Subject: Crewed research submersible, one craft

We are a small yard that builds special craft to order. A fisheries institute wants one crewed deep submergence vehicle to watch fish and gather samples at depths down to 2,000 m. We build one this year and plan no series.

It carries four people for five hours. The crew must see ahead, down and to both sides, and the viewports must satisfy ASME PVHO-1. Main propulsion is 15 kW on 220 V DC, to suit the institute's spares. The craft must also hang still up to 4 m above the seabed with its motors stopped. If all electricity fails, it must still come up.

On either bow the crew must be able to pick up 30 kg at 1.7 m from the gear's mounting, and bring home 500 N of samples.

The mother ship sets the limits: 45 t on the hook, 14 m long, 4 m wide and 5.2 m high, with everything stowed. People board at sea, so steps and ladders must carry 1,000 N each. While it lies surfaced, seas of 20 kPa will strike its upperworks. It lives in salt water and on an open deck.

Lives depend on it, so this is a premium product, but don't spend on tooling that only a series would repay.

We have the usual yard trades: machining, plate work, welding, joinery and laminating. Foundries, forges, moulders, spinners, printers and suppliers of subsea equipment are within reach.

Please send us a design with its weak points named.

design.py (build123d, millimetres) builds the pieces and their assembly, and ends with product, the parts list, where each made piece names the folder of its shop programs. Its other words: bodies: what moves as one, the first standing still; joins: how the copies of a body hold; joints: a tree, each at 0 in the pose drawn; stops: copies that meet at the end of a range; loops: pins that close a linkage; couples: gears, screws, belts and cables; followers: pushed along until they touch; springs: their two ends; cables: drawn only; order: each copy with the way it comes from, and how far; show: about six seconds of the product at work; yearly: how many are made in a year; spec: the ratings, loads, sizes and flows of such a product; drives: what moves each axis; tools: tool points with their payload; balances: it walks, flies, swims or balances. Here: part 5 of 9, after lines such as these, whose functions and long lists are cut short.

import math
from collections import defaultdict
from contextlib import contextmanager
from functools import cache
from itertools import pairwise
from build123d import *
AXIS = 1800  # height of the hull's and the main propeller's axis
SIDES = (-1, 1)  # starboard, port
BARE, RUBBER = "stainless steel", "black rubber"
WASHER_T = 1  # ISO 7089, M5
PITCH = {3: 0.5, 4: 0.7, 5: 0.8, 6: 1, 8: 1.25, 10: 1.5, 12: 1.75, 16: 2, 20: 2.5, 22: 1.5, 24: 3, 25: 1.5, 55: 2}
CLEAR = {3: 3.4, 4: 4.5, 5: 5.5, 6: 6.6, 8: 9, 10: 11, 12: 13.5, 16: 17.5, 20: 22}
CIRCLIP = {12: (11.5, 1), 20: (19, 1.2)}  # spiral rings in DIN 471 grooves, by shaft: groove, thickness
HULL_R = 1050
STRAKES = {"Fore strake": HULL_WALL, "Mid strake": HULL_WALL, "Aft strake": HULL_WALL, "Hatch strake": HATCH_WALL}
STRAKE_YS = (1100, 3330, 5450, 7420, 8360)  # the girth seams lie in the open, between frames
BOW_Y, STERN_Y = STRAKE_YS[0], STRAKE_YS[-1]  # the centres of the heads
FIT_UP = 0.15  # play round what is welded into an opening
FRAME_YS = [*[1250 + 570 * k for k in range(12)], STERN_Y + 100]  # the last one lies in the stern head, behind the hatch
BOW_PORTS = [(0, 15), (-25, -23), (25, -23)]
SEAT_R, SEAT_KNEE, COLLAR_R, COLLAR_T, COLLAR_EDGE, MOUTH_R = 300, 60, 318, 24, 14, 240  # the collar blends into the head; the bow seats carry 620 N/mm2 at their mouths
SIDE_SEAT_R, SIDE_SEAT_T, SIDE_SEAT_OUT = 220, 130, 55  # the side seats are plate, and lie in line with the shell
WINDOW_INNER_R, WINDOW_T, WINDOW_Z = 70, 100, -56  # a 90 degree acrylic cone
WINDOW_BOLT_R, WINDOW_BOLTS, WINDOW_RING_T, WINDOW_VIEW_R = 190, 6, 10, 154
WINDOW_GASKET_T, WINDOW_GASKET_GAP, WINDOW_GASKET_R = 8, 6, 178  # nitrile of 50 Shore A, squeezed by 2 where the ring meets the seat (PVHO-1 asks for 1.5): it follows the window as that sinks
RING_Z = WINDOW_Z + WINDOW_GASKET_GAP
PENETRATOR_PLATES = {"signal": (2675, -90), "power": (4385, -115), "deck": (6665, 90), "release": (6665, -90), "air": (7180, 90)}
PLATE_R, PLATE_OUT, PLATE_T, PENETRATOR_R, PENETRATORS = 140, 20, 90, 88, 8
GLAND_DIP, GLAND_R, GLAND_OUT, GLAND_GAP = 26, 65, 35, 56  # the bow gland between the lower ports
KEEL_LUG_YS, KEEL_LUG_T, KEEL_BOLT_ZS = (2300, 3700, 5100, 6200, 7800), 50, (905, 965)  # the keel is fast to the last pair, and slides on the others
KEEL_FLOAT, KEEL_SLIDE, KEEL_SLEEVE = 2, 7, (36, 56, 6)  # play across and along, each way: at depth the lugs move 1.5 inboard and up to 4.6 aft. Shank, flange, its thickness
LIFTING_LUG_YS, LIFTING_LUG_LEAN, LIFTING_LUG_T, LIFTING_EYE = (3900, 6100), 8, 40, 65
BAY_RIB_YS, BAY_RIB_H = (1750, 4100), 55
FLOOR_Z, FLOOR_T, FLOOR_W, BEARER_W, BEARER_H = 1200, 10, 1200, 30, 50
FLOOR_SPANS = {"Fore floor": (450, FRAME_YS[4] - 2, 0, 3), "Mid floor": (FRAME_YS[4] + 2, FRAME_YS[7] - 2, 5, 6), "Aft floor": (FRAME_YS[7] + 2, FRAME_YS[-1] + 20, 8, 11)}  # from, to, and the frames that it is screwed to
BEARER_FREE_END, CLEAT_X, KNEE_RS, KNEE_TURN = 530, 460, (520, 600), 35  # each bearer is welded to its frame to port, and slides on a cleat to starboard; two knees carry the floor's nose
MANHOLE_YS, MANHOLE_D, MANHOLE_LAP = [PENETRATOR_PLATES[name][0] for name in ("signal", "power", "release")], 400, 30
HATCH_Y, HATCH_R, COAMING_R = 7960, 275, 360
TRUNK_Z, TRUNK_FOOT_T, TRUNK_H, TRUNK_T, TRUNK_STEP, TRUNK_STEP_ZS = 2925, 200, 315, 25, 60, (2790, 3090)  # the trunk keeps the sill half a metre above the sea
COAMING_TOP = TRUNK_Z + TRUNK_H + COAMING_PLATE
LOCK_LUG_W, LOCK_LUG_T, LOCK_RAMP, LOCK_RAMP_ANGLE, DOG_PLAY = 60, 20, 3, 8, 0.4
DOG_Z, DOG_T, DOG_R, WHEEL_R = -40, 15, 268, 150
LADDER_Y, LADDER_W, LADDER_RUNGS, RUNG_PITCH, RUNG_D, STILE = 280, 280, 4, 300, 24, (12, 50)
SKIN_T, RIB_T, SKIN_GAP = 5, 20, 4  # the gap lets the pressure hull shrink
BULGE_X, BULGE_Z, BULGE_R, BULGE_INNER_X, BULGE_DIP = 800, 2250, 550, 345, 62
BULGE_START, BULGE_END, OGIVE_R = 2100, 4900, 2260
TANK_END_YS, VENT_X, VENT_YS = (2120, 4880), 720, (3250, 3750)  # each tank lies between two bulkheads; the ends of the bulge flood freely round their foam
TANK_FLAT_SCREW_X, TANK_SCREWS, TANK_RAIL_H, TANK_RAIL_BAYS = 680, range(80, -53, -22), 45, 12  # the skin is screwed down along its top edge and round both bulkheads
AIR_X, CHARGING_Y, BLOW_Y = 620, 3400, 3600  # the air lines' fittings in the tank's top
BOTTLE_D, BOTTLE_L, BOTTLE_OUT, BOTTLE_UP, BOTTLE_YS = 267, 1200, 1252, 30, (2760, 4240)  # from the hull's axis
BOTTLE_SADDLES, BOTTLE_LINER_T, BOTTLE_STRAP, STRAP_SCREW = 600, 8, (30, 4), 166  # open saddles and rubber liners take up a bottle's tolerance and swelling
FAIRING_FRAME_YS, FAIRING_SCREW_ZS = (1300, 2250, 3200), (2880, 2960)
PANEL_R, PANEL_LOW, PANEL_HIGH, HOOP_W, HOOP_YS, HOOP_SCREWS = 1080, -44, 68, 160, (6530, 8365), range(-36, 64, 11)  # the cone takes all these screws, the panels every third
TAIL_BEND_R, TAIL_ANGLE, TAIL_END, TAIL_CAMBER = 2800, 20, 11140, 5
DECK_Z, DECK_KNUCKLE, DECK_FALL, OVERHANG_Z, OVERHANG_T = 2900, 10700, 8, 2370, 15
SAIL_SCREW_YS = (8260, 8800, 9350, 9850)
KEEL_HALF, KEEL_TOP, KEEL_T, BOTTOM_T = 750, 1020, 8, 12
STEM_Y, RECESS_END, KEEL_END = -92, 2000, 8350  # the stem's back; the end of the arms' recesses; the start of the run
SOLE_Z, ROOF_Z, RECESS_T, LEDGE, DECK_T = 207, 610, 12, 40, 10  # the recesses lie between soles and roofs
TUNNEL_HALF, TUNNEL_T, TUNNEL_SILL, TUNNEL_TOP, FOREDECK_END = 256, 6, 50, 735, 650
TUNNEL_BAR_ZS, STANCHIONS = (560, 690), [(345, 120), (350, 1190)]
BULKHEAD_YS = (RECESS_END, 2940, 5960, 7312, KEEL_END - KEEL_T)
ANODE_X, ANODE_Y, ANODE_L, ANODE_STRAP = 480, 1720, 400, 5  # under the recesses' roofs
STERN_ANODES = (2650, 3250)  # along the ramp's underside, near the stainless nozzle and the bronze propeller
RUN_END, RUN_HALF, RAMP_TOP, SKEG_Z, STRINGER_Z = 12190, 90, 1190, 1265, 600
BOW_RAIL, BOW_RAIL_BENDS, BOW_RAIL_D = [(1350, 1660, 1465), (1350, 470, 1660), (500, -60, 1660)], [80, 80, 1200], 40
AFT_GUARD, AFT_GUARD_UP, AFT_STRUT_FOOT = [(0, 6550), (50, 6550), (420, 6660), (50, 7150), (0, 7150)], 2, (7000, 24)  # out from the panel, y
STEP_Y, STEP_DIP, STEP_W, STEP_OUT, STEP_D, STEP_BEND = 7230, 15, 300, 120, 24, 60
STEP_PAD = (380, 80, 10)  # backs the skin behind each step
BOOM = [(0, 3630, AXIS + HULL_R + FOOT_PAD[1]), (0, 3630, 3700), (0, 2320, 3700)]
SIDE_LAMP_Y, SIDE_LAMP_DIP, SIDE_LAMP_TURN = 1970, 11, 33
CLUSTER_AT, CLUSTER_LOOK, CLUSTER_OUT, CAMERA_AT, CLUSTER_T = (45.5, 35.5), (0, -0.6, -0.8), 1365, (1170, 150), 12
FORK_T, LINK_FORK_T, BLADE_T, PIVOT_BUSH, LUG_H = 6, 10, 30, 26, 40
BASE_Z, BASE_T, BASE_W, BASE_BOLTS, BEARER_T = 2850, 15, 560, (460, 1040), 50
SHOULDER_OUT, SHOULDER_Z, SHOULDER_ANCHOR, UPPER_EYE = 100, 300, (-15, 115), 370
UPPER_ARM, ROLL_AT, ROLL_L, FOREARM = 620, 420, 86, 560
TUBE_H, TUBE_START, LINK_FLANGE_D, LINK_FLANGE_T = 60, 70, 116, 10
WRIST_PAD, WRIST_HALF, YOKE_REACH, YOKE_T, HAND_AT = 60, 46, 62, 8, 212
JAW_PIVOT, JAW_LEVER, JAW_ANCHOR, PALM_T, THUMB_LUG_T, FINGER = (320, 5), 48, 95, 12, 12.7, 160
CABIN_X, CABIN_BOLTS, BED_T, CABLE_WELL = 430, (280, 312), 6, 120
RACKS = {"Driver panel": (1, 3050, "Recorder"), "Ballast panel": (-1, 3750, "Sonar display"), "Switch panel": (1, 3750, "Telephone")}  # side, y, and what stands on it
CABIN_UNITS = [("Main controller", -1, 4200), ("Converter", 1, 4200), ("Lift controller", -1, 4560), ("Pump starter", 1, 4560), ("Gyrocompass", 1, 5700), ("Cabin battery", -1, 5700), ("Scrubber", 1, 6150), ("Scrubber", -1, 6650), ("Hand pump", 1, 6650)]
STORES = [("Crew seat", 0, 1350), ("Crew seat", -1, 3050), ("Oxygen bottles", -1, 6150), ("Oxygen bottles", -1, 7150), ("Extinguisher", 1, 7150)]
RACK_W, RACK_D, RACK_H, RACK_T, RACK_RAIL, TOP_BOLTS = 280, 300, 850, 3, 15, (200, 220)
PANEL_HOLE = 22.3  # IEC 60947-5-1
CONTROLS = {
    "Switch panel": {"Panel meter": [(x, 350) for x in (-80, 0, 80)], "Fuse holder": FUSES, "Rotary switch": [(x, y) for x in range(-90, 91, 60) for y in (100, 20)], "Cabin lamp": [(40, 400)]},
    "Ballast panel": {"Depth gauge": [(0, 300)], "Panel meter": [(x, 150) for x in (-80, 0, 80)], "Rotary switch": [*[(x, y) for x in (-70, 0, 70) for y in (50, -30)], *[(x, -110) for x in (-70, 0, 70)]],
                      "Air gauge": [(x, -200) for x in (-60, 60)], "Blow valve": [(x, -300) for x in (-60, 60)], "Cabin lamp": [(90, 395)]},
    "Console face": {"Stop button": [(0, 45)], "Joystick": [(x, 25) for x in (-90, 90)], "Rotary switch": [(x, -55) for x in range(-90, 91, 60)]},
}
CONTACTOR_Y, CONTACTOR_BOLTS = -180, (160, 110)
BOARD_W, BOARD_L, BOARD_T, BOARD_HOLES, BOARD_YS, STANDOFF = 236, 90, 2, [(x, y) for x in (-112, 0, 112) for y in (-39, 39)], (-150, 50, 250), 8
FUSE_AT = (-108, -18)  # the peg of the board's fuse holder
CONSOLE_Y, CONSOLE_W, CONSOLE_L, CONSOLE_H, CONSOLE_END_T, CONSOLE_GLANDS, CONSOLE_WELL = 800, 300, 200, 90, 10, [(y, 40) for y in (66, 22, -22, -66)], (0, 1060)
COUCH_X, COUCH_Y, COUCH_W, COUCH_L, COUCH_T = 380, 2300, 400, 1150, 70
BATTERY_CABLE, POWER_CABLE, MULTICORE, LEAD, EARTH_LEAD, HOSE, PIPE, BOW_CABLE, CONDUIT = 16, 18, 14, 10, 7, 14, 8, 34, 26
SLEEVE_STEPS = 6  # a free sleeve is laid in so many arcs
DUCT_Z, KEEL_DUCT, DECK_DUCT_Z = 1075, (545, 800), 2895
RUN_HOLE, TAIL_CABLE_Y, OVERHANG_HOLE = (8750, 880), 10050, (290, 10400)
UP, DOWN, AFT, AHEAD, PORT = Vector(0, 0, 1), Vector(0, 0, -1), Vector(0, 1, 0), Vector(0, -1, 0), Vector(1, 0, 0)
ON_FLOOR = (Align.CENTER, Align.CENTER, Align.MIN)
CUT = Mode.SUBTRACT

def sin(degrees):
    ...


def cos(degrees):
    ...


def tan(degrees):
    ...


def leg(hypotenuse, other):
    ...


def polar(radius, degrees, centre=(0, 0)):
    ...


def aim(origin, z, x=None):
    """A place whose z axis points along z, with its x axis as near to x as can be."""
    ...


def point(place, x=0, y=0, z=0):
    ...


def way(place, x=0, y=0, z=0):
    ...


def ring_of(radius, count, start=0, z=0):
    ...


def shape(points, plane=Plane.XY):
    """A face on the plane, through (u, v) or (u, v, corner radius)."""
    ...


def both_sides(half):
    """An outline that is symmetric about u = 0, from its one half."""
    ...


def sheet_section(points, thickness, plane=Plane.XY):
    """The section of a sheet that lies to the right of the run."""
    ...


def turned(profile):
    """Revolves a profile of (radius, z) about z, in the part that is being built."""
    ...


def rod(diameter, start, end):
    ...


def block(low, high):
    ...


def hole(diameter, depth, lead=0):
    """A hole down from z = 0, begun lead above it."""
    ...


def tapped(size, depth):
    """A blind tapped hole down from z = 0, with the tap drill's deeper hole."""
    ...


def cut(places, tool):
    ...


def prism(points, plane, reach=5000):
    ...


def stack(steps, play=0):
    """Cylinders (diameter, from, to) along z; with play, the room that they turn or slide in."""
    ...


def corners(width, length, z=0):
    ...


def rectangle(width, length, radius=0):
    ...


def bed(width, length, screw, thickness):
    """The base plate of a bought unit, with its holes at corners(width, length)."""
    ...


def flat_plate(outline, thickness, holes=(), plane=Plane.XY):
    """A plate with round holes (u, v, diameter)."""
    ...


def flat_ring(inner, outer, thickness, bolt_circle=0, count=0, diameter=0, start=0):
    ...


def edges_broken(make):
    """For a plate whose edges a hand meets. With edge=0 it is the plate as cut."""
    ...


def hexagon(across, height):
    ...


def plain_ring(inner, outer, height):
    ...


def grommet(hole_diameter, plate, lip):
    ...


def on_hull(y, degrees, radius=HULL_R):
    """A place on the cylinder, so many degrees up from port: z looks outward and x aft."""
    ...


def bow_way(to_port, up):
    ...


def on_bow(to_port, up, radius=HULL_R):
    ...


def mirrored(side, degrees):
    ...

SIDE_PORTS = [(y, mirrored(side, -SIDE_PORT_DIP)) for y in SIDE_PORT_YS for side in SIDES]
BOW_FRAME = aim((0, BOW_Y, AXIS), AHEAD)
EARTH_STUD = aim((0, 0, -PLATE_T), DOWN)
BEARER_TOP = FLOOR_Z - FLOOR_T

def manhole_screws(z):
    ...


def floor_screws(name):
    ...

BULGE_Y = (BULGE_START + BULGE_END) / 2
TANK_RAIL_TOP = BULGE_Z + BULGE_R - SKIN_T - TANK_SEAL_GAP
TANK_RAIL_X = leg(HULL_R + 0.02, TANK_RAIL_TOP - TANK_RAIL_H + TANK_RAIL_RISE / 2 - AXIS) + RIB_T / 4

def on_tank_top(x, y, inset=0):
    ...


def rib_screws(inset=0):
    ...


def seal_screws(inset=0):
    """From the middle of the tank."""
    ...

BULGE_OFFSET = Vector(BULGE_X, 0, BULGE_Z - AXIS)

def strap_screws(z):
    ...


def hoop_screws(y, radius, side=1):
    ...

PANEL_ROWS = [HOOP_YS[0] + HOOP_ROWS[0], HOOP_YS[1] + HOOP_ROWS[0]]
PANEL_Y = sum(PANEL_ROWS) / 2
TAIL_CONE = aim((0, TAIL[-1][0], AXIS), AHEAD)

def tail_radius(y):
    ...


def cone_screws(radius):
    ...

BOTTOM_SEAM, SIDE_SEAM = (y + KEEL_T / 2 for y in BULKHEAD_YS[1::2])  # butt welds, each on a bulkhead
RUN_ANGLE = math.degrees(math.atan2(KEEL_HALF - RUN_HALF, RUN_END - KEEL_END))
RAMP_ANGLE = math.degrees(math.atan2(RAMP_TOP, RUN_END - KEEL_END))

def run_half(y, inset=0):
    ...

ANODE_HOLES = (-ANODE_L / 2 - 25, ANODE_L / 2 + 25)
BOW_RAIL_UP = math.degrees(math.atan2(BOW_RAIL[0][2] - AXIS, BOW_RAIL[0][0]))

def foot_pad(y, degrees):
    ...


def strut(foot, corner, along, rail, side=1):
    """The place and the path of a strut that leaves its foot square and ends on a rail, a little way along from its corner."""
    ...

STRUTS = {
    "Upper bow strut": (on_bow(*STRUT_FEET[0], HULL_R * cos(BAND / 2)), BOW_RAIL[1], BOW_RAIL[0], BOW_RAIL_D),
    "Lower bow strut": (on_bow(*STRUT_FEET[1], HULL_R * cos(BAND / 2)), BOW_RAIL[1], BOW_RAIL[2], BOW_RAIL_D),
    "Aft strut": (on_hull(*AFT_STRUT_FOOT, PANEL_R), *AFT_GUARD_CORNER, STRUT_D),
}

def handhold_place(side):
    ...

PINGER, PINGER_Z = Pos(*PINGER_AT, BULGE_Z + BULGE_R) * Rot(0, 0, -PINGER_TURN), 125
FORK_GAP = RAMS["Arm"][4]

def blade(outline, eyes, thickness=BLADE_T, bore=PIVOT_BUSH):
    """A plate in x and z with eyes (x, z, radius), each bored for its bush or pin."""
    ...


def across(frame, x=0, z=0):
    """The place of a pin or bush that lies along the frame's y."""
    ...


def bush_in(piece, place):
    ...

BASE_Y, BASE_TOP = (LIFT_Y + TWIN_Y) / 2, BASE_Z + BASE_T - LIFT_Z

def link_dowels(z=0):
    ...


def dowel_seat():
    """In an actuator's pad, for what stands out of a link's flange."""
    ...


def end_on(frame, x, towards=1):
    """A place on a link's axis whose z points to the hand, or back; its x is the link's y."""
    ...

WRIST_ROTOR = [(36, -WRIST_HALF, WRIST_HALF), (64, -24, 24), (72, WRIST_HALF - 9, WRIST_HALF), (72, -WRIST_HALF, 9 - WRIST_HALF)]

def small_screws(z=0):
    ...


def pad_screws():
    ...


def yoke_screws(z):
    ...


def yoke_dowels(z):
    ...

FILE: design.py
@cache
def make_wrist_actuator():
    with BuildPart() as case:
        extrude(shape([(-WRIST_PAD, -48), (48, -48, 48), (48, 48, 48), (-WRIST_PAD, 48)]), WRIST_HALF - 10, both=True)
        add(stack(WRIST_ROTOR, 0.05), mode=CUT)
        cut(pad_screws(), tapped(8, 12))
        cut([end_on(Pos(), -WRIST_PAD, -1) * spot for spot in link_dowels()], dowel_seat())
    return case.part


@cache
def make_wrist_rotor():
    with BuildPart() as rotor:
        add(stack(WRIST_ROTOR))
        cut([*yoke_screws(WRIST_HALF), *yoke_dowels(WRIST_HALF)], hole(6, 9))
    return rotor.part


@cache
def make_wrist_yoke():
    with BuildPart() as yoke:
        extrude(sheet_section([(-40, -WRIST_HALF), (YOKE_REACH, -WRIST_HALF, 2 * YOKE_T), (YOKE_REACH, WRIST_HALF, 2 * YOKE_T), (-40, WRIST_HALF)], YOKE_T, Plane.XZ), 38, both=True)
        add(prism([(-38, -38, 38), (100, -38), (100, 38), (-38, 38, 38)], Plane.XY), mode=Mode.INTERSECT)
        cut([*yoke_screws(WRIST_HALF + YOKE_T), *[end_on(Pos(), YOKE_REACH + YOKE_T) * spot for spot in small_screws()]], hole(CLEAR[6], YOKE_T))
        cut(yoke_dowels(WRIST_HALF + YOKE_T), hole(6, YOKE_T))
    return yoke.part


HAND_MOTOR_L = HAND_AT - YOKE_REACH - YOKE_T
HAND_ROTOR = [(30, 60, HAND_MOTOR_L - 10), (48, 40, HAND_MOTOR_L - 35), (72, HAND_MOTOR_L - 10, HAND_MOTOR_L)]


@cache
def make_hand_motor():
    with BuildPart() as case:
        turned([(0, 0), (38, 0), (38, 30), (33, 34), (33, 70), (38, 74), (38, HAND_MOTOR_L - 11, 4), (0, HAND_MOTOR_L - 11)])
        add(stack(HAND_ROTOR, 0.05), mode=CUT)
        cut([spot * Rot(180, 0, 0) for spot in small_screws()], tapped(6, 10))
    return case.part


@cache
def make_hand_rotor():
    with BuildPart() as rotor:
        add(stack(HAND_ROTOR))
        cut(small_screws(HAND_MOTOR_L), hole(6, 10))
    return rotor.part


@cache
def make_hand_flange():
    return flat_ring(0, 72, YOKE_T, 27, 4, CLEAR[6], 45)


@edges_broken
def make_palm():
    anchor, heel = JAW_ANCHOR - JAW_PIVOT[0], YOKE_T - JAW_PIVOT[0]
    finger = [(10, -36, 60), (70, -54, 60), (130, -46, 50), (FINGER + 6, -12), (FINGER, -6), (122, -26, 30), (80, -30, 30), (40, -14), (12, 12)]
    stem = [(anchor + 26, 12, 8), (anchor + 10, JAW_LEVER), (anchor - 10, JAW_LEVER), (anchor - 40, 28, 20), (heel, 28), (heel, -38)]
    return blade([*finger, *stem], [(0, 0, 19), (anchor, JAW_LEVER, 14)], PALM_T, 12)


@cache
def make_thumb_tine():
    return blade([(6, -15), (45, 8), (85, 24, 30), (125, 20, 30), (FINGER, -6), (FINGER + 6, 2), (132, 38, 50), (70, 46, 60), (26, 36, 20), (0, 16)], [(0, 0, 18)], FORK_T, 12)


@cache
def make_thumb_lug():
    return blade([(0, JAW_LEVER - 11), (28, 24), (72, 24), (72, 44), (4, JAW_LEVER + 11)], [(0, JAW_LEVER, 13)], THUMB_LUG_T, 12)


def weld_upper_arm(frame):
    """Its tube, fork plates, flange, and the lug of its cylinder. Gives the flange and the lug's eye."""
    tube = put("Upper arm tube", frame)
    for side in SIDES:
        put("Fork plate", frame * Pos(0, side * (FORK_GAP + LINK_FORK_T) / 2, 0), way(frame, y=side * 30), weld=tube)
    flange = put("Link flange", end_on(frame, ROLL_AT - LINK_FLANGE_T), way(frame, x=30), weld=tube)
    lug = frame * Pos(UPPER_EYE, 0, TUBE_H / 2 + LUG_H)
    bush_in(put("Ram lug", lug, way(frame, z=30), weld=tube), across(lug))
    return flange, across(lug)


# Cabin outfit
def in_cabin(side, y):
    return Pos(side * CABIN_X, y, FLOOR_Z) * Rot(0, 0, 180 * (side < 0))


WIRED = [*[rack[:2] for rack in RACKS.values()], *[unit[1:] for unit in CABIN_UNITS]]
FLOOR_CABLE_HOLES = [CONSOLE_WELL, *[(side * CABIN_X, y) for side, y in WIRED]]


def cabin_screws():
    return [(side * CABIN_X + spot.position.X, y + spot.position.Y) for side, y in (*WIRED, *[store[1:] for store in STORES]) for spot in corners(*CABIN_BOLTS)]


def holes_at(spots, diameter):
    return [(spot.position.X, spot.position.Y, diameter) for spot in spots]


@cache
def make_well_liner():
    return grommet(CABLE_WELL - 0.1, FLOOR_T, 0)


@cache
def make_rack_foot():
    return flat_plate(rectangle(RACK_D + 20, CABIN_BOLTS[1] + 22, 12), BED_T, [(0, 0, CABLE_WELL), *holes_at(corners(*CABIN_BOLTS), CLEAR[6])])

@cache
def make_rack_side():
    back, side = RACK_D / 2 - RACK_T, RACK_W / 2 - RACK_T
    with BuildPart() as wall:
        extrude(sheet_section([(back, 0), (back, side, 2 * RACK_T), (-RACK_D / 2, side)], RACK_T), RACK_H / 2, both=True)
        vents = [aim((0, RACK_W / 2, end * z), AFT) for end in SIDES for z in (265, 295, 325)]
        cut(vents, prism(rectangle(180, 8, 4), Plane.XY, 10))
    return wall.part


@cache
def make_rack_top():
    return flat_plate(rectangle(RACK_D, RACK_W, 3 * RACK_T), BED_T, [(0, 0, CABLE_WELL), *holes_at(corners(*TOP_BOLTS), 6)])


RAIL_AT, RAIL_SCREWS = (RACK_W - RACK_RAIL) / 2 - RACK_T, (30 - RACK_H / 2, -60, RACK_H / 2 - 30)


@cache
def make_rack_rail():
    with BuildPart() as rail:
        Box(RACK_RAIL, RACK_H, RACK_RAIL)
        cut([Pos(0, y, RACK_RAIL / 2) for y in RAIL_SCREWS], hole(5, RACK_RAIL))
    return rail.part


def panel_screws():
    return [Pos(side * RAIL_AT, y) for side in SIDES for y in RAIL_SCREWS]


def contactor_screws():
    return [Pos(0, CONTACTOR_Y) * spot for spot in corners(*CONTACTOR_BOLTS)]


def control_holes(panel):
    return [(*spot, PANEL_HOLE) for spots in CONTROLS[panel].values() for spot in spots]


def rack_panel(holes):
    return flat_plate(rectangle(RACK_W, RACK_H - 4, 4), -RACK_T, [*holes, *holes_at(panel_screws(), CLEAR[5])])


@cache
def make_switch_panel():
    return rack_panel([*control_holes("Switch panel"), *holes_at(contactor_screws(), CLEAR[5])])


@cache
def make_ballast_panel():
    return rack_panel(control_holes("Ballast panel"))


def standoffs():
    return [Pos(x, row + y) for row in BOARD_YS for x, y in BOARD_HOLES]


@cache
def make_driver_panel():
    return rack_panel(holes_at(standoffs(), 4.2))


@cache
def make_standoff():
    return plain_ring(3, 4.2, STANDOFF)


@cache
def make_valve_driver_board():
    return flat_plate(rectangle(BOARD_W, BOARD_L), BOARD_T, [*[(*spot, 3.2) for spot in BOARD_HOLES], (*FUSE_AT, 2.7)])


@cache
def make_contactor():
    with BuildPart() as contactor:
        extrude(shape(rectangle(190, 140, 6)), -130)
        cut([Pos(0, y, -130) for y in (-60, 60)], block((-80, -10, 0), (80, 10, 30)))  # the terminals' recesses
        cut(corners(*CONTACTOR_BOLTS), tapped(5, 16))
    return contactor.part


def control(front, depth=55):
    """A control for a 22 mm panel hole, from the profile of what stands in front of the panel."""
    turned([(0, -depth), (10, -depth), (10, -14), (11, -14), (11, 0), *front])


@cache
def make_rotary_switch():
    with BuildPart() as switch:
        control([(17, 0), (17, 7), (15, 9), (0, 9)])
        extrude(shape([(-6, -19, 4), (6, -19, 4), (2.5, 24, 2), (-2.5, 24, 2)], Plane.XY.offset(9)), 16)
    return switch.part


@cache
def make_fuse_holder():
    with BuildPart() as holder:
        control([(14, 0), (14, 5), (10, 5), (10, 22), (8, 24), (0, 24)])
    return holder.part


def dial(diameter, height):
    r = diameter / 2
    with BuildPart() as instrument:
        control([(r, 0), (r, height, 3), (0.88 * r, height), (0.88 * r, height - 5), (0, height - 5)])
        extrude(shape([polar(0.8 * r, 215), polar(0.2 * r, 15), polar(0.2 * r, 55)], Plane.XY.offset(height - 5)), 2)
    return instrument.part


@cache
def make_panel_meter():
    return dial(72, 24)


@cache
def make_depth_gauge():
    return dial(160, 40)


@cache
def make_air_gauge():
    return dial(80, 30)


@cache
def make_blow_valve():
    with BuildPart() as valve:
        control([(17, 0), (17, 10), (8, 12), (8, 28), (32, 30, 4), (32, 42, 4), (0, 42)])
    return valve.part


@cache
def make_cabin_lamp():
    with BuildPart() as lamp:
        control([(17, 0), (17, 8), (22, 14), (22, 50, 20), (0, 50)])
    return lamp.part


@cache
def make_stop_button():
    with BuildPart() as button:
        control([(15, 0), (15, 11), (9, 11), (9, 20), (20, 20), (20, 39, 10), (0, 39)])
    return button.part


@cache
def make_joystick():
    with BuildPart() as stick:
        control([(24, 0), (24, 6), (5, 30), (5, 60), (14, 66, 4), (14, 96, 12), (0, 96)])
    return stick.part


@cache
def make_panel_nut():
    with BuildPart() as nut:
        add(hexagon(27, 6))
        Hole(11)
    return nut.part


CONSOLE_SECTION = both_sides([(CONSOLE_L / 2, CONSOLE_H), (CONSOLE_L / 2, 0, 3 * RACK_T)])


def console_screws():
    return corners(CONSOLE_W - CONSOLE_END_T, CONSOLE_L - 40)


@cache
def make_console_tray():
    with BuildPart() as tray:
        extrude(sheet_section(CONSOLE_SECTION, RACK_T, Plane.YZ), CONSOLE_W / 2 - CONSOLE_END_T, both=True)
    return tray.part


@cache
def make_console_end():
    with BuildPart() as end:
        extrude(shape(CONSOLE_SECTION, Plane.YZ), CONSOLE_END_T / 2, both=True)
        cut([Pos(0, side * (CONSOLE_L / 2 - 20), CONSOLE_H) for side in SIDES], tapped(4, 12))
        cut([aim((CONSOLE_END_T / 2, *spot), PORT) for spot in CONSOLE_GLANDS], hole(25, CONSOLE_END_T))
    return end.part


@cache
def make_console_face():
    return flat_plate(rectangle(CONSOLE_W, CONSOLE_L, 4), -RACK_T, [*control_holes("Console face"), *holes_at(console_screws(), CLEAR[4])])


def finned_case(height):
    """A power unit's case, with its cooling fins toward the aisle."""
    with BuildPart() as case:
        bed(*CABIN_BOLTS, 6, BED_T)
        extrude(shape(rectangle(240, 270, 12)), height)
        with Locations((-130, 0, height / 2)):
            with GridLocations(0, 28, 1, 9):
                Box(30, 5, height - 80)
    return case.part


@cache
def make_main_controller():
    return finned_case(650)


@cache
def make_lift_controller():
    return finned_case(480)


@cache
def make_pump_starter():
    return finned_case(380)


@cache
def make_converter():
    return finned_case(430)


@cache
def make_cabin_battery():
    with BuildPart() as battery:
        bed(*CABIN_BOLTS, 6, BED_T)
        extrude(shape(rectangle(280, 270, 10)), 480)
        extrude(shape(rectangle(290, 280, 14), Plane.XY.offset(480)), 40)
    return battery.part


@cache
def make_hand_pump():
    """It needs no current: one of its three stop valves is opened, and some twenty strokes drop a weight or cut the guide rope. Its gauge then rises to the relief valve's 420 bar, which all that it feeds can bear."""
    with BuildPart() as pump:
        bed(*CABIN_BOLTS, 6, BED_T)
        extrude(shape(rectangle(230, 260, 20)), 200)
        add([rod(60, (50, 0, 200), (50, 0, 300)), rod(22, (50, 0, 290), (-40, 0, 760)), rod(32, (-17, 0, 640), (-42, 0, 770))])
        add([rod(16, (50, 90, 200), (50, 90, 250)), rod(80, (35, 90, 280), (65, 90, 280)), rod(30, (50, -90, 200), (50, -90, 260))])  # gauge and relief valve
        with Locations([(-70, y, 200) for y in (-85, 0, 85)]):
            Cylinder(10, 30, align=ON_FLOOR)
            with Locations((0, 0, 30)):
                Cylinder(28, 12, align=ON_FLOOR)
    return pump.part


@cache
def make_gyrocompass():
    with BuildPart() as compass:
        bed(*CABIN_BOLTS, 6, BED_T)
        turned([(0, 0), (120, 0), (120, 140), (145, 170), (145, 420, 90), (50, 420), (50, 432), (0, 432)])
    return compass.part


@cache
def make_scrubber():
    with BuildPart() as scrubber:
        bed(*CABIN_BOLTS, 6, BED_T)
        turned([(0, 0), (135, 0), (135, 600), (145, 600), (145, 625), (70, 660), (70, 760), (62, 760), (62, 700), (0, 700)])
    return scrubber.part


def bottle(radius, height):
    body = Solid.revolve(shape([(0, 0), (radius, 0), (radius, height - 70, radius), (0, height - 70)], Plane.XZ), 360, Axis.Z)
    return body + rod(32, (0, 0, radius), (0, 0, height)) + rod(52, (0, 0, height - 14), (0, 0, height))


@cache
def make_oxygen_bottles():
    with BuildPart() as pack:
        bed(*CABIN_BOLTS, 6, BED_T)
        with GridLocations(144, 144, 2, 2):
            add(bottle(70, 950))
        extrude(shape(rectangle(288, 288, 72), Plane.XY.offset(600)), 30)
    return pack.part


@cache
def make_extinguisher():
    with BuildPart() as extinguisher:
        bed(*CABIN_BOLTS, 6, BED_T)
        add([bottle(80, 520), block((-110, -10, 506), (0, 10, 520))])
    return extinguisher.part


@cache
def make_crew_seat():
    with BuildPart() as seat:
        bed(*CABIN_BOLTS, 6, BED_T)
        extrude(shape([(-145, 0), (145, 0), (145, 600, 20), (95, 600, 20), (60, 160, 40), (-145, 180, 40)], Plane.YZ), 130, both=True)
    return seat.part


@cache
def make_couch():
    with BuildPart() as couch:
        extrude(shape(rectangle(COUCH_W, COUCH_L, 50)), COUCH_T)
        fillet(couch.edges().group_by(Axis.Z)[-1], 20)
    return couch.part


def instrument(height, window):
    """A case with a window (width, height, corner radius) and a row of knobs toward the aisle."""
    with BuildPart() as case:
        bed(*TOP_BOLTS, 6, BED_T)
        extrude(shape(rectangle(260, 190, 10)), height)
        cut([aim((-130, 0, height - 20 - window[1] / 2), -PORT)], prism(rectangle(*window), Plane.XY, 5))
        add([rod(20, (-130, y, 35), (-145, y, 35)) for y in (-60, -20, 20, 60)])
    return case.part


@cache
def make_sonar_display():
    return instrument(240, (150, 150, 70))


@cache
def make_recorder():
    return instrument(220, (150, 120, 6))


@cache
def make_telephone():
    return instrument(150, (120, 60, 25))


def by_hatch(place, lift=40):
    """The way out of the cabin: up, into the aisle, aft, and up through the coaming."""
    x, y, _ = place.position
    return [move for move in (UP * lift, -PORT * x, AFT * (HATCH_Y - y), UP * (COAMING_TOP - FLOOR_Z + 50)) if move.length]


def screw_down(place):
    put_unit([("Cap screw M6x16", place * spot) for spot in corners(*CABIN_BOLTS, BED_T)], by_hatch(place, 30))


def fit_controls(panel, face):
    put(panel, face)
    spots = [(piece, face * Pos(*spot)) for piece, spots in CONTROLS[panel].items() for spot in spots]
    put_unit(spots, way(face, z=80))
    put_unit([("Panel nut", place * Pos(0, 0, -RACK_T - 6)) for _, place in spots], way(face, z=-80))
# Cables and hoses
def tip(place, z=0, out=70, on="hull"):
    """A cable's end on a part, and the straight piece that leaves it along z."""
    return [(on, point(place, z=z)), (on, point(place, z=z + out))]


def cable(diameter, start, *route, finish=RUBBER, bend=0):
    """A cable from one tip through rounded corners to another; a corner lies on the hull, or is given with its body."""
    *via, end = route
    bodies, spots = zip(*[*start, *[spot if isinstance(spot, list) else ("hull", Vector(spot)) for spot in via], *end[::-1]])
    legs = [b - a for a, b in pairwise(spots)]
    wants = [0, *[(bend or 3.5 * diameter) * tan(min(a.get_angle(b), 150) / 2) for a, b in pairwise(legs)], 0]
    shares = [min(0.95 * run.length / (a + b + 1e-6), 1) for run, (a, b) in zip(legs, pairwise(wants))]
    through = [(bodies[0], spots[0], legs[0])]
    for on, spot, want, share, (before, after) in zip(bodies[1:], spots[1:], wants[1:], map(min, pairwise(shares)), pairwise(legs)):
        if want > 0.5:
            through += [(on, spot - before.normalized() * want * share, before), (on, spot + after.normalized() * want * share, after)]
    through.append((bodies[-1], spots[-1], legs[-1]))
    CABLES.append({"d": diameter, "finish": finish, "through": [[on, tuple(spot), tuple(heading.normalized())] for on, spot, heading in through]})


def fitting(place, out, on, lean=0):
    """A sleeve's end on a drive. An angled one leans from z toward x; the longer out is, the longer the sleeve keeps its heading."""
    return tip(place * Rot(0, lean, 0), 0, out, on)


def free_sleeve(diameter, start, *route, carried=SLEEVE_STEPS // 2):
    """A sleeve that hangs across a joint in one fair curve; its last arcs go with the moving link."""
    *via, end = route
    curve = Edge.make_bezier(*[spot for _, spot in start], *via, *[spot for _, spot in end[::-1]])
    bodies = [start[0][0]] * (SLEEVE_STEPS + 1 - carried) + [end[0][0]] * carried
    CABLES.append({"d": diameter, "finish": RUBBER, "through": [[on, tuple(curve @ (k / SLEEVE_STEPS)), tuple(curve % (k / SLEEVE_STEPS))] for k, on in enumerate(bodies)]})


def pipe(diameter, *route):
    """A rigid stainless line."""
    cable(diameter, *route, finish=BARE)


def under_floor(diameter, lane, start, end):
    """A cable in the cabin. Each end is a list of corners that leads down to the duct under the floor."""
    (*_, a), (*_, b) = start, end
    turns = [(lane, spot.Y, DUCT_Z) for spot in (a, b) if abs(spot.X - lane) > 110] if abs(a.Y - b.Y) > 120 else []
    (pipe if diameter == PIPE else cable)(diameter, [("hull", start[0])], *start[1:], *turns, *end[:0:-1], [("hull", end[0])])


def down_from(*spots):
    return [*spots, Vector(spots[-1].X, spots[-1].Y, DUCT_Z)]


def unit_lead(name, k, copy=0):
    """The k-th lead under a unit that stands on the floor."""
    return down_from(point(PLACES[name][copy], *polar(32, 72 * k)))


def rack_lead(panel, k, socket):
    """The k-th lead in a rack, from a socket that looks to the rack's back or down."""
    well = point(in_cabin(*RACKS[panel][:2]), *polar(40, 40 * k))
    start, out = (spot for _, spot in socket)
    return down_from(start, out, *[Vector(out.X, out.Y, FLOOR_Z + 180)] * (out.Z > FLOOR_Z + 250), well + UP * 50)


def inner_end(plate, k):
    """From a penetrator to the duct; those in the crown come down the hull's side between two frames."""
    start, out = (point(penetrators[plate][k], z=-PLATE_T - z) for z in (12, 75))
    if plate in ("deck", "air"):
        side, y = math.copysign(1, 3.5 - (k + 4) % 8), PENETRATOR_PLATES[plate][0] + 22 * (k - 3.5)
        return [start, out, *[on_hull(y, mirrored(side, a), 945).position for a in range(60, -31, -22)], Vector(side * 610, y, DUCT_Z)]
    if plate == "bow":
        return [start, out, Vector(out.X, 410, 1300), Vector(out.X, 430, 1150), Vector(out.X, 620, DUCT_Z)]
    return down_from(start, out) if plate == "power" else down_from(start)


def round_tail(side, radius):
    """From the keel's run out, up round the tail cone, and in through the overhang's floor."""
    out = [Vector(side * (run_half(RUN_HOLE[0]) + x), RUN_HOLE[0] + x / 3, RUN_HOLE[1]) for x in (-110, 60)]
    seam = [Vector(side * (run_half(y) + 25), y, AXIS - leg(tail_radius(y) + radius, run_half(y) + 25)) for y in (9100, 9400, 9700, 9950)]
    arc = [on_hull(y := TAIL_CABLE_Y + 6 * max(a - 8, 0), mirrored(side, a), tail_radius(y) + radius).position for a in range(-40, 45, 12)]
    inlet = Vector(side * OVERHANG_HOLE[0], OVERHANG_HOLE[1], OVERHANG_Z)
    return [*out, *seam, *arc, inlet + DOWN * 60, inlet + UP * 120]


# The craft is put together below, step by step: each put() places a copy, and notes its body, its joins and its way in.
PLACES, BODIES, JOINS, ORDER = defaultdict(list), defaultdict(list, hull=[]), [], []
JOINTS, DRIVES, LOOPS, COUPLES, STOPS, SPRINGS, TOOLS, CABLES = [], [], [], [], [], [], [], []
open_steps, open_body = [ORDER], ["hull"]


def way_in(come):
    """One straight move, or a list of them, from a piece's place outward."""
    if isinstance(come, list):
        return {"path": [tuple(Vector(move)) for move in come]}
    return {} if come is None else {"from": tuple(Vector(come).normalized()), "travel": Vector(come).length}


def new_copy(piece, place, on=None):
    PLACES[piece].append(place)
    name = f"{piece}-{len(PLACES[piece])}"
    if (on or open_body[-1]) != "hull":
        BODIES[on or open_body[-1]].append(name)
    return name


def join(name, **kinds):
    for kind, others in kinds.items():
        JOINS.extend([name, other, kind] for other in ([others] if isinstance(others, str) else others))


def put(piece, place, come=None, on=None, **kinds):
    name = new_copy(piece, place, on)
    open_steps[-1].append({"put": [name], **way_in(come)})
    join(name, **kinds)
    return name


def put_unit(parts, come):
    """Parts (piece, place, body) that go in together: those of one bought unit, or a set that comes the same way."""
    names = [new_copy(*part) for part in parts]
    open_steps[-1].append({"put": names, **way_in(come)})
    return names


def fasten(kind, size, length, places, room=15, then=()):
    """Screws come along their axes; then is the rest of their way in."""
    return [put(f"{kind} M{size}x{length}", place, [way(place, z=length + room), *then]) for place in places]


def fasten_plastic(places):
    """M5 screws on washers; the places lie on the pane."""
    for place in places:
        put("Washer", place, way(place, z=15))
    fasten("Button screw", 5, 12, [place * Pos(0, 0, WASHER_T) for place in places])


def pin_through(piece, diameter, grip, middle):
    """A headed pin along the z of middle, and its circlip."""
    pin = put(piece, middle * Pos(0, 0, grip / 2), way(middle, z=grip + 15))
    put(f"Circlip {diameter}", middle * Pos(0, 0, -grip / 2 - 0.25 - CIRCLIP[diameter][1]), way(middle, z=-15), snap=pin)
    return pin


def open_group():
    open_steps.append([])


def close_group(name, come, **words):
    steps = open_steps.pop()
    open_steps[-1] += [{"group": name, "steps": steps}, {"put": ["@" + name], **way_in(come), **words}]


@contextmanager
def group(name, come, **words):
    open_group()
    yield
    close_group(name, come, **words)


@contextmanager
def body(name):
    open_body.append(name)
    yield
    open_body.pop()


def joint(name, kind, on, moves, at, axis, travel=None, **words):
    JOINTS.append({"name": name, "type": kind, "on": on, "moves": moves, "at": tuple(Vector(at)), "axis": tuple(Vector(axis)), **({"range": list(travel)} if travel else {}), **words})


def drive(name, by, rated, peak, speed, **words):
    DRIVES.append({"joint": name, "by": by, "rated": rated, "peak": peak, "speed": speed, **words})


def thread(male, size, start, end, pitch=None):
    return {"male": male, "d": size, "pitch": pitch or PITCH[size], "from": tuple(Vector(start)), "to": tuple(Vector(end))}


def tapped_holes(size, depth, places):
    return [thread(False, size, place.position, point(place, z=-depth)) for place in places]


def side_name(side):
    return "port" if side > 0 else "starboard"


def about_face(side, y, z=0):
    """Port pieces lie as they are drawn; starboard ones are turned half round."""
    return Pos(0, y, z) * Rot(0, 0, 0 if side > 0 else 180)

# The pressure hull: the side seats are welded into the bare strakes and X-rayed, the frames follow from both ends, and the strakes are joined
strakes, flanges, ports = [], {}, []


def fit_frame(y, web, shell, come):
    with group(f"frame {FRAME_YS.index(y) + 1}", come):
        ring = put(web, aim((0, y, AXIS), AFT), weld=shell)
        flanges[y] = put("Frame flange", aim((0, y, AXIS), AFT), AFT * 100, weld=ring)


def fit_bearer(y, come):
    put("Floor cleat", Pos(0, y, 0), [Vector(150, 0, 150), come], weld=flanges[y])
    put("Floor bearer", Pos(0, y, BEARER_TOP - BEARER_H / 2), [UP * 200, come], weld=flanges[y])


for piece, (start, end) in zip(STRAKES, pairwise(STRAKE_YS)):
    with group(f"{piece.lower()} section", AFT * 500 if strakes else None):
        strakes.append(put(piece, Pos(0, start, AXIS), weld=strakes[-1:]))
        seat_y = start
        for seat_y, degrees in [port for port in SIDE_PORTS if start < port[0] < end]:
            ports.append(on_hull(seat_y, degrees, HULL_R + SIDE_SEAT_OUT - RING_Z))
            put("Side seat", ports[-1], way(ports[-1], z=300), weld=strakes[-1])
        for y in sorted((y for y in FRAME_YS if start < y < end), key=lambda y: abs(y - seat_y)):
            fit_frame(y, "Hatch frame web" if piece == "Hatch strake" else "Frame web", strakes[-1], AFT * (end + 100 - y if y > seat_y else start - 100 - y))


def strake_at(y):
    return strakes[sum(y > seam for seam in STRAKE_YS[1:-1])]


for y in FRAME_YS[:-1]:
    fit_bearer(y, AFT * (STERN_Y - y + 100))
for name, span in FLOOR_SPANS.items():
    put(name, Pos(), [UP * 100, AFT * (STERN_Y - span[0] + 100)])
    fasten("Button screw", 10, 20, floor_screws(name))
for y in MANHOLE_YS:
    put("Manhole cover", Pos(0, y, FLOOR_Z), [UP * 100, AFT * (STERN_Y - y + 500)])
    fasten("Button screw", 6, 12, [Pos(0, y, FLOOR_Z) * spot for spot in manhole_screws(SKIN_T)])
with group("bow", AHEAD * 900):
    bow_head = put("Bow head", BOW_FRAME, weld=strakes[0])
    for port in BOW_PORTS:
        ports.append(on_bow(*port, leg(HULL_R, SEAT_R + FIT_UP)))
        put("Viewport seat", ports[-1], way(ports[-1], z=300), weld=bow_head)
    for side in SIDES:
        put("Floor knee", Pos(0, BOW_Y, 0) * Rot(0, 0, side * KNEE_TURN - 90), [UP * 100, AFT * 700], weld=bow_head)
with group("stern", AFT * 500):
    fit_frame(FRAME_YS[-1], "Stern frame web", put("Stern head", aim((0, STERN_Y, AXIS), AFT), weld=strakes[-1]), AHEAD * 300)
    fit_bearer(FRAME_YS[-1], AHEAD * 300)
plates = {name: on_hull(*plate, HULL_R + PLATE_OUT) for name, plate in PENETRATOR_PLATES.items()}
for name, place in plates.items():
    put("Penetrator plate", place, way(place, z=200), weld=strake_at(PENETRATOR_PLATES[name][0]))
bow_gland = on_bow(0, -GLAND_DIP, leg(HULL_R, GLAND_R + FIT_UP) + GLAND_OUT)
put("Bow gland", bow_gland, way(bow_gland, z=200), weld=bow_head)
for side in SIDES:
    for y in KEEL_LUG_YS:
        keel_lug = put("Keel lug", about_face(side, y), DOWN * 300, weld=strake_at(y))
    put("Keel shim", about_face(side, KEEL_LUG_YS[-1]) * Pos(KEEL_HALF - KEEL_T - KEEL_FLOAT, 0, 0), PORT * side * 50, glue=keel_lug)
    for y in LIFTING_LUG_YS:
        put("Lifting lug", on_hull(y, 90 - side * LIFTING_LUG_LEAN), UP * 200, weld=strake_at(y))
    for y in BAY_RIB_YS:
        put("Bay rib", about_face(side, y, AXIS), PORT * side * 400, weld=strake_at(y))

# The trunk and its coaming, with the lugs of the lock and the hinge
HATCH, TRUNK = Pos(0, HATCH_Y, COAMING_TOP), Pos(0, HATCH_Y, TRUNK_Z)
trunk_foot = put("Trunk foot", TRUNK, UP * 400, weld=strakes[-1])
trunk = put("Trunk", TRUNK, UP * 100, weld=trunk_foot)
coaming = put("Coaming", HATCH, UP * 100, weld=trunk)
for degrees in (-90, 30, 150):
    put("Lock lug", HATCH * Rot(0, 0, degrees) * Pos(0, 0, DOG_Z + DOG_PLAY), UP * 200, weld=coaming)
hinge_lug = put("Hinge lug", HATCH, UP * 300, weld=coaming)
with group("ladder", [AHEAD * LADDER_Y, UP * 2000]):
    ladder = TRUNK * Pos(0, LADDER_Y, -TRUNK_FOOT_T)
    stiles = [put("Ladder stile", ladder * Pos(side * (LADDER_W + STILE[0]) / 2, 0, 0), PORT * side * 50, weld=trunk_foot) for side in SIDES]
    for rung in range(1, LADDER_RUNGS + 1):
        put("Ladder rung", ladder * aim((-LADDER_W / 2, 0, -rung * RUNG_PITCH), PORT), AHEAD * 60, weld=stiles)
for z, wall in zip(TRUNK_STEP_ZS, (trunk_foot, trunk)):
    put("Trunk step", Pos(0, HATCH_Y, z), [AHEAD * 150, UP * 700], weld=wall)


# Ribs, frames, hoops and lugs that carry the light hull
def bottle_saddles(side, y):
    return [on_hull(y + end * BOTTLE_SADDLES / 2, mirrored(side, BOTTLE_UP), BOTTLE_OUT) for end in SIDES]


tank_rails = {}
for side in SIDES:
    tank_ends = [put("Tank bulkhead", about_face(side, y), PORT * side * 600, weld=strake_at(y)) for y in TANK_END_YS]
    tank_rails[side] = put("Tank rail", about_face(side, BULGE_Y) * Pos(TANK_RAIL_X, 0, TANK_RAIL_TOP - TANK_RAIL_H / 2), UP * 100, weld=[*strakes[:2], *tank_ends])
    put("Bulge rib", about_face(side, BULGE_Y), PORT * side * 600, weld=strake_at(BULGE_Y))
    for y in BOTTLE_YS:
        for place in bottle_saddles(side, y):
            put("Bottle saddle", place, way(place, z=300), weld=strake_at(place.position.Y))
    for y in HOOP_YS:
        put("Stern hoop", about_face(side, y), PORT * side * 600, weld=strake_at(y))
    put("Deck lug", about_face(side, SAIL_SCREW_YS[0]), UP * 200, weld=strakes[-1])
for y in FAIRING_FRAME_YS:
    put("Fairing frame", Pos(0, y, 0), UP * 300, weld=strake_at(y))

for side in SIDES:
    for end in SIDES:
        y = BASE_Y + end * BASE_BOLTS[1] / 2
        put("Housing bearer", about_face(side, y), UP * 100, weld=strake_at(y))

# Guards and brackets on the hull
LAMP_STUDS, side_lamps, clusters = [], {}, {}
boom_pad = foot_pad(BOOM[0][1], 90)
put("Bow rail", Pos(), AHEAD * 2000, weld=[foot_pad(BOW_RAIL[0][1], mirrored(side, BOW_RAIL_UP)) for side in SIDES])
for side in SIDES:
    for name in ("Upper bow strut", "Lower bow strut"):
        put(name, strut(*STRUTS[name], side)[0], UP * 200 if "Upper" in name else Vector(side, 0.6, -1.2) * 200, weld=bow_head)
    foot = on_hull(SIDE_LAMP_Y, mirrored(side, -SIDE_LAMP_DIP))
    side_lamps[side] = aim(foot.position, way(foot, z=1), (0, cos(SIDE_LAMP_TURN), -sin(SIDE_LAMP_TURN)))
    put("Lamp bracket", side_lamps[side], way(foot, z=100), weld=strakes[0])
    out, look = bow_way(side * CLUSTER_AT[0], CLUSTER_AT[1]), Vector(CLUSTER_LOOK)
    clusters[side] = aim((0, BOW_Y, AXIS), (look - out * look.dot(out)) * side, out)
    put("Cluster plate", clusters[side], out * 200, weld=bow_head)

# Windows and penetrators
for place in ports:
    for piece, z in (("Window", 0), ("Window gasket", 0), ("Window ring", WINDOW_GASKET_GAP)):
        put(piece, place * Pos(0, 0, WINDOW_Z + z), way(place, z=250))
    fasten("Cap screw", 8, 25, [place * spot for spot in ring_of(WINDOW_BOLT_R, WINDOW_BOLTS, z=RING_Z + WINDOW_RING_T)], 80)
penetrators = {name: [place * spot for spot in ring_of(PENETRATOR_R, PENETRATORS)] for name, place in plates.items()}
penetrators["bow"] = [bow_gland * spot for spot in ring_of(GLAND_GAP / 2, 2)]
DEPTH_PORT = 6  # of the signal plate: the depth gauge's penetrator, whose outer end is open to the sea
FITTINGS = {"signal": {DEPTH_PORT: "Pipe penetrator"}, "release": dict.fromkeys((2, 4, 6), "Pipe penetrator"), "air": {0: "Telephone transducer", 4: "Charging socket", **dict.fromkeys((2, 3, 5, 6), "Pipe penetrator")}}
for name, places in penetrators.items():
    for k, place in enumerate(places):
        put(FITTINGS.get(name, {}).get(k, "Penetrator"), place, way(place, z=150))
earth_stud = plates["power"] * EARTH_STUD
fasten("Cap screw", 8, 20, [earth_stud], then=[AFT * 175, *by_hatch(earth_stud * Pos(175, 0, 35), 400)])  # through a cable hole in the floor

CONTROL_THREAD = [thread(True, 22, (0, 0, 0), (0, 0, -14))]

# The cabin is fitted out through the hatch, from the bow aft
for x, y in FLOOR_CABLE_HOLES:
    well = Pos(x, y, FLOOR_Z - FLOOR_T / 2)
    put("Well liner", well, by_hatch(well), glue=next(f"{name}-1" for name, span in FLOOR_SPANS.items() if y < span[1]))
CONSOLE = Pos(0, CONSOLE_Y, FLOOR_Z)
with group("console", by_hatch(CONSOLE)):
    console = put("Console tray", CONSOLE, rests="Fore floor-1")
    for side in SIDES:
        put("Console end", CONSOLE * Pos(side * (CONSOLE_W - CONSOLE_END_T) / 2, 0, 0), PORT * side * 30, weld=console)
        for spot in CONSOLE_GLANDS:  # one for each lead
            put("Cable gland", CONSOLE * aim((side * CONSOLE_W / 2, *spot), PORT * side), PORT * side * 30)
    CONSOLE_FACE = CONSOLE * Pos(0, 0, CONSOLE_H + RACK_T) * Rot(0, 0, 180)
    with group("console face", UP * 100):
        fit_controls("Console face", CONSOLE_FACE)
    fasten("Cap screw", 4, 12, [CONSOLE_FACE * spot for spot in console_screws()])
for side in SIDES:
    heel = Pos(side * COUCH_X, COUCH_Y, FLOOR_Z + COUCH_T)
    put("Couch", heel * Pos(0, -COUCH_L / 2, -COUCH_T), by_hatch(heel, 0), rests="Fore floor-1")
    open_steps[-1][-1]["turn"] = {"at": tuple(heel.position), "axis": tuple(-PORT), "angle": 90}
rack_faces, boards = {}, []

for name, (side, y, on_top) in RACKS.items():
    rack = in_cabin(side, y)
    face = rack_faces[name] = rack * aim((-RACK_D / 2 - RACK_T, 0, BED_T + RACK_H / 2), -PORT, AHEAD)
    with group(f"{name} rack", by_hatch(rack)):
        rack_foot = put("Rack foot", rack)
        walls = [put("Rack side", rack * Pos(0, 0, BED_T + RACK_H / 2) * Rot(turn, 0, 0), UP * 50, weld=rack_foot) for turn in (0, 180)]
        for end, wall in zip(SIDES, walls):
            put("Rack rail", face * Pos(end * RAIL_AT, 0, -RACK_T - RACK_RAIL / 2), way(face, z=50), weld=wall)
        put("Rack top", rack * Pos(0, 0, BED_T + RACK_H), UP * 50, weld=walls)
        with group(name, way(face, z=200)):
            if name == "Driver panel":
                driver_panel, back = put(name, face), face * Rot(0, 180, 0)
                for standoff in put_unit([("Standoff", back * spot) for spot in standoffs()], way(face, z=20)):
                    join(standoff, press=driver_panel)
                boards = [back * Pos(0, row, STANDOFF) for row in BOARD_YS]
                put_unit([("Valve driver board", board) for board in boards], way(back, z=30))
                put_unit([("Cap screw M3x6", back * spot * Pos(0, 0, STANDOFF + BOARD_T)) for spot in standoffs()], way(back, z=30))
            else:
                fit_controls(name, face)
            if name == "Switch panel":
                CONTACTOR = face * Pos(0, CONTACTOR_Y, -RACK_T)
                put("Contactor", CONTACTOR, way(face, z=-50))
                fasten("Cap screw", 5, 16, [face * spot for spot in contactor_screws()])
        put_unit([("Cap screw M5x16", face * spot) for spot in panel_screws()], way(face, z=30))
        top = rack * Pos(0, 0, 2 * BED_T + RACK_H)
        put(on_top, top, UP * 50)
        put_unit([("Cap screw M6x12", top * spot) for spot in corners(*TOP_BOLTS, BED_T)], UP * 260)
    screw_down(rack)
for piece, side, y in sorted(CABIN_UNITS + STORES, key=lambda unit: unit[2]):
    place = in_cabin(side, y)
    put(piece, place, by_hatch(place))
    screw_down(place)

# The tail cone
with group("tail", AFT * 1200):
    cone = put("Tail cone", TAIL_CONE)
    put("Tail post", Pos(0, TAIL_END + RIB_T / 2, 0), AFT * 50, weld=cone)
    for name, y in zip(("Fore", "Mid", "Aft"), SAIL_SCREW_YS[1:]):
        put(f"{name} casing frame", Pos(0, y, 0), UP * 300, weld=cone)
    put("Tail foam", TAIL_CONE, AHEAD * 2800, glue=cone)
fasten("Button screw", 10, 25, cone_screws(PANEL_R + 0.3))

# Air bottles and the main ballast tanks' skins
for side in SIDES:
    for y, towards in zip(BOTTLE_YS, (AFT, AHEAD)):
        saddles = bottle_saddles(side, y)
        with group(f"{side_name(side)} bottle at {y}", way(saddles[0], z=500)):
            flask = put("Air bottle", aim(on_hull(y, mirrored(side, BOTTLE_UP), BOTTLE_OUT).position, towards))
            liners = [put("Bottle liner", place * aim((-BOTTLE_STRAP[0] / 2, 0, 0), PORT), AFT * end * BOTTLE_SADDLES, glue=flask) for end, place in zip(SIDES, saddles)]
        for place, liner in zip(saddles, liners):
            put("Bottle strap", place, way(place, z=300), clamp=liner)
            fasten("Cap screw", 10, 20, [place * spot for spot in strap_screws(BOTTLE_STRAP[1])], 200)
    put("Tank seal", about_face(side, BULGE_Y), PORT * side * 1100, glue=tank_rails[side])
    with group(f"{side_name(side)} bulge", PORT * side * 1100):
        bulge_skin = put("Bulge skin", about_face(side, BULGE_Y))
        if side < 0:
            put("Pinger bracket", PINGER, UP * 100, weld=bulge_skin)
        ends = [put(f"{side_name(side).title()} bulge {part}", Pos(), out * 50, weld=bulge_skin) for part, out in (("nose", AHEAD), ("tail", AFT))]
        put("Handhold", handhold_place(side), way(handhold_place(side), z=50), weld=ends[0])
        for shell, y, out in zip(ends, (BULGE_START, BULGE_END), (AHEAD, AFT)):
            put("Bulge foam", aim((side * BULGE_X, y, BULGE_Z), out, (side * BULGE_X, 0, BULGE_OFFSET.Z)), -PORT * side * 1100, glue=shell)
    for length, screws in ((25, seal_screws()), (20, rib_screws())):
        fasten("Button screw", 10, length, [about_face(side, BULGE_Y) * spot for spot in screws])
    for piece, y in (("Charging valve", CHARGING_Y), ("Cable gland", BLOW_Y)):
        put(piece, on_tank_top(side * AIR_X, y), UP * 50)
    for y in VENT_YS:
        put("Vent valve", Pos(side * VENT_X, y, BULGE_Z + BULGE_R), UP * 50)

# The stern panels, with their guards and steps
for side in SIDES:
    with group(f"{side_name(side)} stern panel", PORT * side * 900):
        panel = put("Stern panel", about_face(side, PANEL_Y))
        put("Aft guard", on_hull(0, mirrored(side, AFT_GUARD_UP), PANEL_R), PORT * side * 100, weld=panel)
        put("Aft strut", strut(*STRUTS["Aft strut"], side)[0], Vector(side, 0, 1) * 100, weld=panel)
        put("Step pad", on_hull(STEP_Y, mirrored(side, -STEP_DIP), leg(PANEL_R - SKIN_T, STEP_PAD[1] / 2)), -PORT * side * 100, weld=panel)
        put("Step", on_hull(STEP_Y, mirrored(side, -STEP_DIP), PANEL_R), PORT * side * 100, weld=panel)
    fasten("Button screw", 10, 25, [spot for y in PANEL_ROWS for spot in hoop_screws(y, PANEL_R, side)[::3]])

# The keel is welded on its own, fitted out from above, and then bolted to the hull's lugs; its doors give access afterwards
def flipped(side, z):
    """A piece that is alike above and below serves on starboard upside down."""
    return Pos(0, 0, z) * Rot(0, 0 if side > 0 else 180, 0)


DROP = UP * 1100
open_group()
fore_bottom = put("Fore bottom", Pos())
aft_bottom = put("Aft bottom", Pos(), AFT * 100, weld=fore_bottom)


def bottom_at(y):
    return fore_bottom if y < BOTTOM_SEAM else aft_bottom


bulkheads = [put("Bulkhead", Pos(0, y, 0), DROP, weld=bottom_at(y)) for y in BULKHEAD_YS]
stem = put("Stem", Pos(0, STEM_Y, 0), AHEAD * 100, weld=fore_bottom)
stringer = put("Run stringer", Pos(0, 0, STRINGER_Z), AFT * 100, weld=bulkheads[-1])
keel_sides, tunnel_walls, roofs, upper_cheeks, run_plates = {}, {}, {}, {}, []
for side in SIDES:
    outboard = PORT * side * 600
    fore_side = keel_sides[side] = put(f"{side_name(side).title()} keel side", Pos(side * (KEEL_HALF - KEEL_T / 2), 0, 0), outboard, weld=[fore_bottom, aft_bottom, *bulkheads[:4]])
    put("Aft keel side", Pos(side * (KEEL_HALF - KEEL_T / 2), 0, 0), outboard, weld=[aft_bottom, fore_side, *bulkheads[3:]])
    tunnel_walls[side] = put("Tunnel wall", Pos(side * (TUNNEL_HALF + TUNNEL_T / 2), 0, 0), DROP, weld=[fore_bottom, stem, bulkheads[0]])
    lower_cheek = put("Lower cheek", flipped(side, (SOLE_Z - RECESS_T) / 2), outboard, weld=[fore_bottom, fore_side])
    sole = put("Recess sole", flipped(side, SOLE_Z - RECESS_T / 2), outboard, weld=[lower_cheek, tunnel_walls[side]])
    stanchions = [put("Stanchion", Pos(side * x, y, SOLE_Z), DROP, weld=sole) for x, y in STANCHIONS]
    roof = roofs[side] = put("Recess roof", flipped(side, ROOF_Z + RECESS_T / 2), DROP, weld=[tunnel_walls[side], *stanchions])
    upper_cheeks[side] = put("Upper cheek", flipped(side, (KEEL_TOP + ROOF_Z + RECESS_T) / 2), DROP, weld=[roof, fore_side])
    anode = Pos(side * ANODE_X, ANODE_Y, ROOF_Z) * Rot(0, 180, 0)
    put("Anode", anode, outboard)
    fasten("Hex bolt", 10, 16, [anode * Pos(0, y, ANODE_STRAP) for y in ANODE_HOLES], then=[outboard])
    run = Pos(side * KEEL_HALF, KEEL_END, 0) * Rot(0, 0, side * RUN_ANGLE)
    run_plates.append(put("Run plate", run * Pos(-side * KEEL_T / 2, 0, 0), outboard, weld=stringer))
    put("Run strake", run * Pos(side * RIB_T / 2, 0, 0), outboard, weld=run_plates[-1])
RAMP = Pos(0, KEEL_END, 0) * Rot(RAMP_ANGLE, 0, 0)
put("Ramp", RAMP, DOWN * 1300, weld=run_plates)
for anode in [RAMP * Pos(0, s, 0) * Rot(0, 180, 0) for s in STERN_ANODES]:
    put("Anode", anode, way(anode, z=200))
    fasten("Hex bolt", 10, 16, [anode * Pos(0, y, ANODE_STRAP) for y in ANODE_HOLES])
skeg_deck = put("Skeg deck", Pos(0, 0, SKEG_Z - KEEL_T), UP * 100, weld=run_plates)
put("Skeg end", Pos(0, RUN_END, 0), AFT * 100, weld=skeg_deck)
for z in TUNNEL_BAR_ZS:
    put("Tunnel bar", aim((-TUNNEL_HALF, STEM_Y + 40, z), PORT), DROP, weld=list(tunnel_walls.values()))
put("Foredeck", Pos(0, 0, KEEL_TOP), UP * 100, weld=[stem, *upper_cheeks.values()])

# Foundations and tanks in the keel
TANK_MOUTHS = {}
